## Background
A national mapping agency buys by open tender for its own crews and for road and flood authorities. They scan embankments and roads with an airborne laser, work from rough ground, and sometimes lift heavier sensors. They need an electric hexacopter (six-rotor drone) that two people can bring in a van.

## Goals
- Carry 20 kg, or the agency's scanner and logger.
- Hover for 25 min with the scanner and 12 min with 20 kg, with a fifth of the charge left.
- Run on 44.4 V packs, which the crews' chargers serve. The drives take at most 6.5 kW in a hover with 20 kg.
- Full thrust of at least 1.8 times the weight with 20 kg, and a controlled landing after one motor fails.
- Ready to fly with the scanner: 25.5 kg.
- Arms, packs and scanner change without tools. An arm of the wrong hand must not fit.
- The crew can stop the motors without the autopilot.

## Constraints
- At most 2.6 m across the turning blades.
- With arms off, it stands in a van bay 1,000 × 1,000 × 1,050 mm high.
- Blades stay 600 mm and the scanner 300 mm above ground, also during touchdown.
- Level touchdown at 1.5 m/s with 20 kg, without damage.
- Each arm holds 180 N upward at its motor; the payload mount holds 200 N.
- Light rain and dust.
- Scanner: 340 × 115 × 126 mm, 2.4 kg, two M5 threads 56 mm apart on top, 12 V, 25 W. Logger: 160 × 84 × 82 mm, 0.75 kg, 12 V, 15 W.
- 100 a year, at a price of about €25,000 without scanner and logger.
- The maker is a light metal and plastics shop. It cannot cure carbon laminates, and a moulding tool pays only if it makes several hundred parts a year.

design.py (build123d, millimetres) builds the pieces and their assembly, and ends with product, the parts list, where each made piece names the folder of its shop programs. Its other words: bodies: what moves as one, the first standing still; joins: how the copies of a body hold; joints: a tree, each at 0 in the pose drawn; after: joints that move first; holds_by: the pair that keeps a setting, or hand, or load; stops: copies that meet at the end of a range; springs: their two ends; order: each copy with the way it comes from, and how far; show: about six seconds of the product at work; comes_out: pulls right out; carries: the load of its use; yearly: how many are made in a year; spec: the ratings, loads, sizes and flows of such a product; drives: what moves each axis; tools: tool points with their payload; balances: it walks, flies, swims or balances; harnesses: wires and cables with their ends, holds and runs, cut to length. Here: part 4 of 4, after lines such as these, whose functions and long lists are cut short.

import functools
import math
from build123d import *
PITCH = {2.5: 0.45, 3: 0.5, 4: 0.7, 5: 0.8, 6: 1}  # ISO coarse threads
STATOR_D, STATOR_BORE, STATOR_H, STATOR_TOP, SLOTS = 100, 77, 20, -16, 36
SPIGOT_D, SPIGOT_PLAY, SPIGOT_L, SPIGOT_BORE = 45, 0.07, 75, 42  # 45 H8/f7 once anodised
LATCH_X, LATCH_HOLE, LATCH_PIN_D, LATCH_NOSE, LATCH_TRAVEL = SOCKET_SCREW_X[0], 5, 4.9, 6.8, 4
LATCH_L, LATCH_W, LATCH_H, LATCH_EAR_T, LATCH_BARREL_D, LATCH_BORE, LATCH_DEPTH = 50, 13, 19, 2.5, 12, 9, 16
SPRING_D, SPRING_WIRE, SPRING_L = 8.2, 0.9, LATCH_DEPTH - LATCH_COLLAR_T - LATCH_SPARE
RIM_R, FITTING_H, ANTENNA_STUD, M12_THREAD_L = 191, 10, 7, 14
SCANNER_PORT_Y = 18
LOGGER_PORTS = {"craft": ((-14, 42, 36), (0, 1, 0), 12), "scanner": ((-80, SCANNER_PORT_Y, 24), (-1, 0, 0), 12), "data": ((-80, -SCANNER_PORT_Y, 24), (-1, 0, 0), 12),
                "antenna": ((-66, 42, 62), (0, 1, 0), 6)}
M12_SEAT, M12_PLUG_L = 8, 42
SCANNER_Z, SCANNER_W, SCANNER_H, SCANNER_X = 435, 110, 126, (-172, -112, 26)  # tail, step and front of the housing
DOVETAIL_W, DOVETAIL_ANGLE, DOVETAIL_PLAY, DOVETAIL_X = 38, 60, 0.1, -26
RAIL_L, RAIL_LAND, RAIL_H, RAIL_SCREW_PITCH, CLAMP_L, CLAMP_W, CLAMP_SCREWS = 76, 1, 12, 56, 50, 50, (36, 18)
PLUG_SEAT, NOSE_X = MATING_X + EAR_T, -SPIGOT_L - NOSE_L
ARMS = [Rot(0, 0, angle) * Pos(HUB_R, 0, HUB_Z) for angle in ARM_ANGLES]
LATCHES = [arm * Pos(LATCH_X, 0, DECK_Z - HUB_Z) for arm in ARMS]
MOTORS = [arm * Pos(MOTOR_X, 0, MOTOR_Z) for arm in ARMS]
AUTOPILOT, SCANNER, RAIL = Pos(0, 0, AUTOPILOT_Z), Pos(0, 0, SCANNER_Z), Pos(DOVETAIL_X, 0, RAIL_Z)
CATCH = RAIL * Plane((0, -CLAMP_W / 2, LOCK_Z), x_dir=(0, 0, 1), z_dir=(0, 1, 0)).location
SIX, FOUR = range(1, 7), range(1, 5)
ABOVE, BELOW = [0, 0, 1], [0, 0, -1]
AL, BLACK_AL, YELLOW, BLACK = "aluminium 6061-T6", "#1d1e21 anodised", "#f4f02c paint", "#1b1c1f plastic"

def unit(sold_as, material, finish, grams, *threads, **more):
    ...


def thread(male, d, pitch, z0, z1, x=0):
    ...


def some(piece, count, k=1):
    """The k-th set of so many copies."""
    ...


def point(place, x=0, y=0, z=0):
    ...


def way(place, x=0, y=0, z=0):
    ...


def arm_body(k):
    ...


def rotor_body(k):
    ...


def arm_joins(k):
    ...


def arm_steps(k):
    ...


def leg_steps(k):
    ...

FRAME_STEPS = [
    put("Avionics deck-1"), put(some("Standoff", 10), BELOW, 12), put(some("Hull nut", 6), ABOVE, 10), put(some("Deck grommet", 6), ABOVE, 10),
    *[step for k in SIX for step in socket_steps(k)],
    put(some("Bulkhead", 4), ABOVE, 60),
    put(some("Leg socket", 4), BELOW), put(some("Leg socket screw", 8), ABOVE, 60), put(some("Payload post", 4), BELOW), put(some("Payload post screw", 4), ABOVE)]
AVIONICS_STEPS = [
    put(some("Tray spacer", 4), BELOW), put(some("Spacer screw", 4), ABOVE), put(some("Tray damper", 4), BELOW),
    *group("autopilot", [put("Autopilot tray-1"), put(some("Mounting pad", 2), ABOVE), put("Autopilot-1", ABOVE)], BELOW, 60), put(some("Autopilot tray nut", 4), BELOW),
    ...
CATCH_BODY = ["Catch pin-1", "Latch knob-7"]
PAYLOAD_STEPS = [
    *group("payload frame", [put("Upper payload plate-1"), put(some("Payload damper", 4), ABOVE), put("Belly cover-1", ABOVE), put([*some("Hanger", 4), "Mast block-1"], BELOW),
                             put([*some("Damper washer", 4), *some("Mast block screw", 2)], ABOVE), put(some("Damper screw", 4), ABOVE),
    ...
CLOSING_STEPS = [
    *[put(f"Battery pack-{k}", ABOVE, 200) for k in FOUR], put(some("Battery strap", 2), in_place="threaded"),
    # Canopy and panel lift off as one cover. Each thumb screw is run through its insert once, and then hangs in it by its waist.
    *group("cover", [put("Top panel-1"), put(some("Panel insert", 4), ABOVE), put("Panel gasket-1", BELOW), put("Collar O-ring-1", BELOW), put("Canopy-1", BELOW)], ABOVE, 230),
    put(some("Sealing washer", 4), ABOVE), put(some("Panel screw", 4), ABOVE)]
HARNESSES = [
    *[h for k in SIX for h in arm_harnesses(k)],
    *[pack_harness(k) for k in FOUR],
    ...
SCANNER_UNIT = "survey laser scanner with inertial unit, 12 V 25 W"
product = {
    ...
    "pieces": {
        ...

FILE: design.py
        "Antenna nut": unit("panel nut M6x0.75", "stainless steel 303", "stainless steel", 0.8, thread(False, 6, 0.75, 0, 2.5)),
        "Safety switch": unit("sealed latching push-button switch M8, 24 V 0.1 A", "PA6", BLACK, 4, thread(True, 8, 0.75, 0, -7)),
        "Switch nut": unit("panel nut M8x0.75", "stainless steel 303", "stainless steel", 1, thread(False, 8, 0.75, 0, 2.5)),
        "Payload socket": unit("M12 panel socket, 8 poles, 30 V 2 A", "stainless steel 303", "stainless steel", 14, thread(True, 12, 1, 0, -M12_THREAD_L)),
        "Payload socket nut": unit("panel nut M12x1", "stainless steel 303", "stainless steel", 2, thread(False, 12, 1, 0, 3)),
        "M12 plug": unit("M12 cable plug, 8 poles", "TPU", BLACK, 12, thread(False, 12, 1, 0, M12_SEAT)),
        "Data plug": unit("M12 cable plug, 8 poles, X-coded", "TPU", BLACK, 12, thread(False, 12, 1, 0, M12_SEAT)),
        "Scanner housing": unit(SCANNER_UNIT, AL, "#c9cbd0 paint", 1500, *[thread(False, 5, PITCH[5], SCANNER_H / 2, SCANNER_H / 2 - 12, DOVETAIL_X + s * RAIL_SCREW_PITCH / 2) for s in (1, -1)],
                                *[{"male": True, "d": 12, "pitch": 1, "from": [SCANNER_X[0], y, 0], "to": [SCANNER_X[0] - M12_SEAT, y, 0]} for y in (SCANNER_PORT_Y, -SCANNER_PORT_Y)]),
        "Scanner window": unit(SCANNER_UNIT, "PC", "#17171c plastic", 600),
        "Scanner head": unit(SCANNER_UNIT, AL, "#c9cbd0 paint", 250),
        "Scanner cap": unit(SCANNER_UNIT, AL, "#7d1420 paint", 60),
        "Logger": unit("scanner data logger with satellite receiver, 12 V 15 W", AL, "#15161f paint", 750,
                       *[{"male": True, "d": 12, "pitch": 1, "from": mouth, "to": Vector(mouth) + Vector(out) * M12_SEAT} for mouth, out, d in LOGGER_PORTS.values() if d == 12]),
        "Helix antenna": unit("helical satellite antenna with lead", "ASA", BLACK, 25),
    },
    "bodies": {"frame": ["Avionics deck-1"], **{f"arm {k}": arm_body(k) for k in SIX}, **{f"rotor {k}": rotor_body(k) for k in SIX}, **{f"latch {k}": [f"Latch pin-{k}", f"Latch knob-{k}"] for k in SIX},
               "catch": CATCH_BODY},
    # The shells are primed before they are bonded. Every machine screw without a lock nut gets thread locker, though only some are listed
    "joins": [
        *[join for k in SIX for join in arm_joins(k)],
        *[[copy, "Avionics deck-1", "press"] for copy in some("Standoff", 10) + some("Hull nut", 6)],  # clinched: the sheet flows into their undercut
        *[[copy, "Battery floor-1", "press"] for copy in some("Battery tray nut", 4)],  # clinched
        *[[copy, "Avionics deck-1", "snap"] for copy in some("Deck grommet", 6)],  # grommets are folded into their holes
        *[[copy, "Battery floor-1", "snap"] for copy in some("Floor grommet", 4)],
        *[[f"Foot-{k}", f"Leg-{k}", "glue"] for k in FOUR],
        *[[pad, copy, "glue"] for pad in some("Mounting pad", 2) for copy in ("Autopilot tray-1", "Autopilot-1")],
        *[[pad, copy, "glue"] for pad, radio in zip(some("Mounting pad", 2, 2), ("Telemetry radio-1", "Control receiver-1")) for copy in ("Avionics deck-1", radio)],
        *[[strap, copy, "tie"] for strap in some("Battery strap", 2) for copy in ("Battery floor-1", "Battery pack-1", "Battery pack-3")],  # hook and loop, round all four packs
        *[[strap, copy, "tie"] for strap in some("Logger strap", 2) for copy in ("Lower payload plate-1", "Logger-1")],
        ["Converter pad-1", "Avionics deck-1", "glue"],  # self-adhesive
        ["Helix antenna-1", "Tail mast-1", "glue"],
        *[["Panel gasket-1", copy, "glue"] for copy in ("Top panel-1", "Canopy-1")],  # adhesive on both faces
        *[[copy, "Top panel-1", "press"] for copy in some("Panel insert", 4)],  # knurled, and set hot
        *[[copy, "Upper payload plate-1", "snap"] for copy in some("Payload damper", 4)],
        ["Stop pin-1", "Dovetail rail-1", "press"],
        ["Latch knob-7", "Catch pin-1", "glue"],  # thread locker
        ["Collar O-ring-1", "Top panel-1", "snap"],  # it springs out into its groove
    ],
    "joints": [
        *[{"name": f"latch {k}", "type": "slide", "on": "frame", "moves": f"latch {k}", "at": point(LATCHES[k - 1]), "axis": BELOW, "range": [0, LATCH_TRAVEL]} for k in SIX],
        *[{"name": f"arm release {k}", "type": "slide", "on": "frame", "moves": f"arm {k}", "at": point(ARMS[k - 1], -SPIGOT_L / 2), "axis": way(ARMS[k - 1], 1), "range": [0, -NOSE_X],
           "after": {f"latch {k}": LATCH_TRAVEL}, "comes_out": True, "holds_by": [f"Latch pin-{k}", f"Arm spigot-{k}"]} for k in SIX],
        *[{"name": f"rotor {k}", "type": "hinge", "on": f"arm {k}", "moves": f"rotor {k}", "at": point(MOTORS[k - 1], z=STATOR_TOP - STATOR_H / 2), "axis": BELOW if k % 2 else ABOVE} for k in SIX],
        {"name": "catch", "type": "slide", "on": "frame", "moves": "catch", "at": point(CATCH), "axis": way(CATCH, z=-1), "range": [0, LATCH_TRAVEL]},
    ],
    "stops": [stop for k in SIX for stop in ({"joint": f"latch {k}", "at": 0, "between": [f"Latch pin-{k}", f"Arm spigot-{k}"]},
                                             {"joint": f"latch {k}", "at": LATCH_TRAVEL, "between": [f"Latch pin-{k}", f"Latch body-{k}"]},
                                             {"joint": f"arm release {k}", "at": 0, "between": [f"Arm spigot-{k}", f"Arm socket-{k}"]})]
    + [{"joint": "catch", "at": 0, "between": ["Catch pin-1", "Dovetail rail-1"]}, {"joint": "catch", "at": LATCH_TRAVEL, "between": ["Catch pin-1", "Latch body-7"]}],
    "springs": [{"copy": f"Latch spring-{k}", "from": ["frame", point(place, z=-LATCH_DEPTH)], "to": [body, point(place, z=SPRING_L - LATCH_DEPTH)]}
                for k, (place, body) in enumerate(zip([*LATCHES, CATCH], [*[f"latch {k}" for k in SIX], "catch"]), 1)],
    # The fan-cooled motor is rated at 59 A, and its controller limits it to 95 A and 5200 rpm.
    "drives": [{"joint": f"rotor {k}", "by": [f"Motor stator-{k}", f"Motor magnets-{k}"], "rated": 4, "peak": 6.5, "speed": 31200} for k in SIX],
    "tools": [{"on": "Dovetail clamp-1", "at": point(RAIL, z=RAIL_H), "payload_kg": 20}],
    "carries": [{"on": ["Dovetail clamp-1"], "newtons": 200}],
    "balances": True,
    # Supply rails
    #   44.4 V (50.4 V full), 75 A in a hover with the scanner, 147 A with 20 kg, 183 A on four rotors and 460 A for seconds: four packs in parallel, "Pack 1" to "Pack 4". Any three carry the hover, at 49 A on plugs for 90.
    #   The drives take it through a transistor switch on the distribution board and a 60 A fuse for each arm; the converters take it ahead of that switch.
    #   5 V, 2 A, twice: the avionics converters, each between a 2 A fuse ("Feed 1", "Feed 2") and a 3 A one, to the autopilot ("Power 1", "Power 2"), which feeds radios, satellite receiver and current sensors.
    #   12 V, 3.5 A: the payload converter, between a 2 A fuse ("Feed 3") and a 5 A one, to the belly socket ("Payload"), the logger ("Logger") and the scanner ("Scanner").
    # Each motor has its own sensorless controller, which limits current and temperature ("Phases", a plug pair in the pod, "Motor"), and gets supply and throttle by "Hub", the arm's plug and "Arm".
    # There are no brakes or encoders. The scanner sends its points to the logger by Ethernet ("Scanner data").
    # The stop is released last, from outside the rotors, and keeps its state if the link is lost.
    "harnesses": HARNESSES,
    "order": [*FRAME_STEPS, *AVIONICS_STEPS, *[step for k in FOUR for step in leg_steps(k)], *PAYLOAD_STEPS, *[step for k in SIX for step in arm_steps(k)], *CLOSING_STEPS],
    "show": [{"move": {f"rotor {k}": 360 * turns[k - 1] for k in SIX}, "seconds": seconds, "steady": True}
             for turns, seconds in (([1] * 6, 1), ([4] * 6, 1.2), ([7, 8, 9, 9, 8, 7], 1.5), ([12, 11, 14, 12, 13, 10], 1.5), ([13, 12, 15, 13, 14, 11], 1))],
    "spec": {"grams": 25500, "size": [None, None, 913], "volts": 44.4, "watts": 6500,
             "loads": [{"on": f"Motor plate-{k}", "newtons": 180, "way": ABOVE, "at": point(MOTORS[k - 1])} for k in (1, 2)]},
}
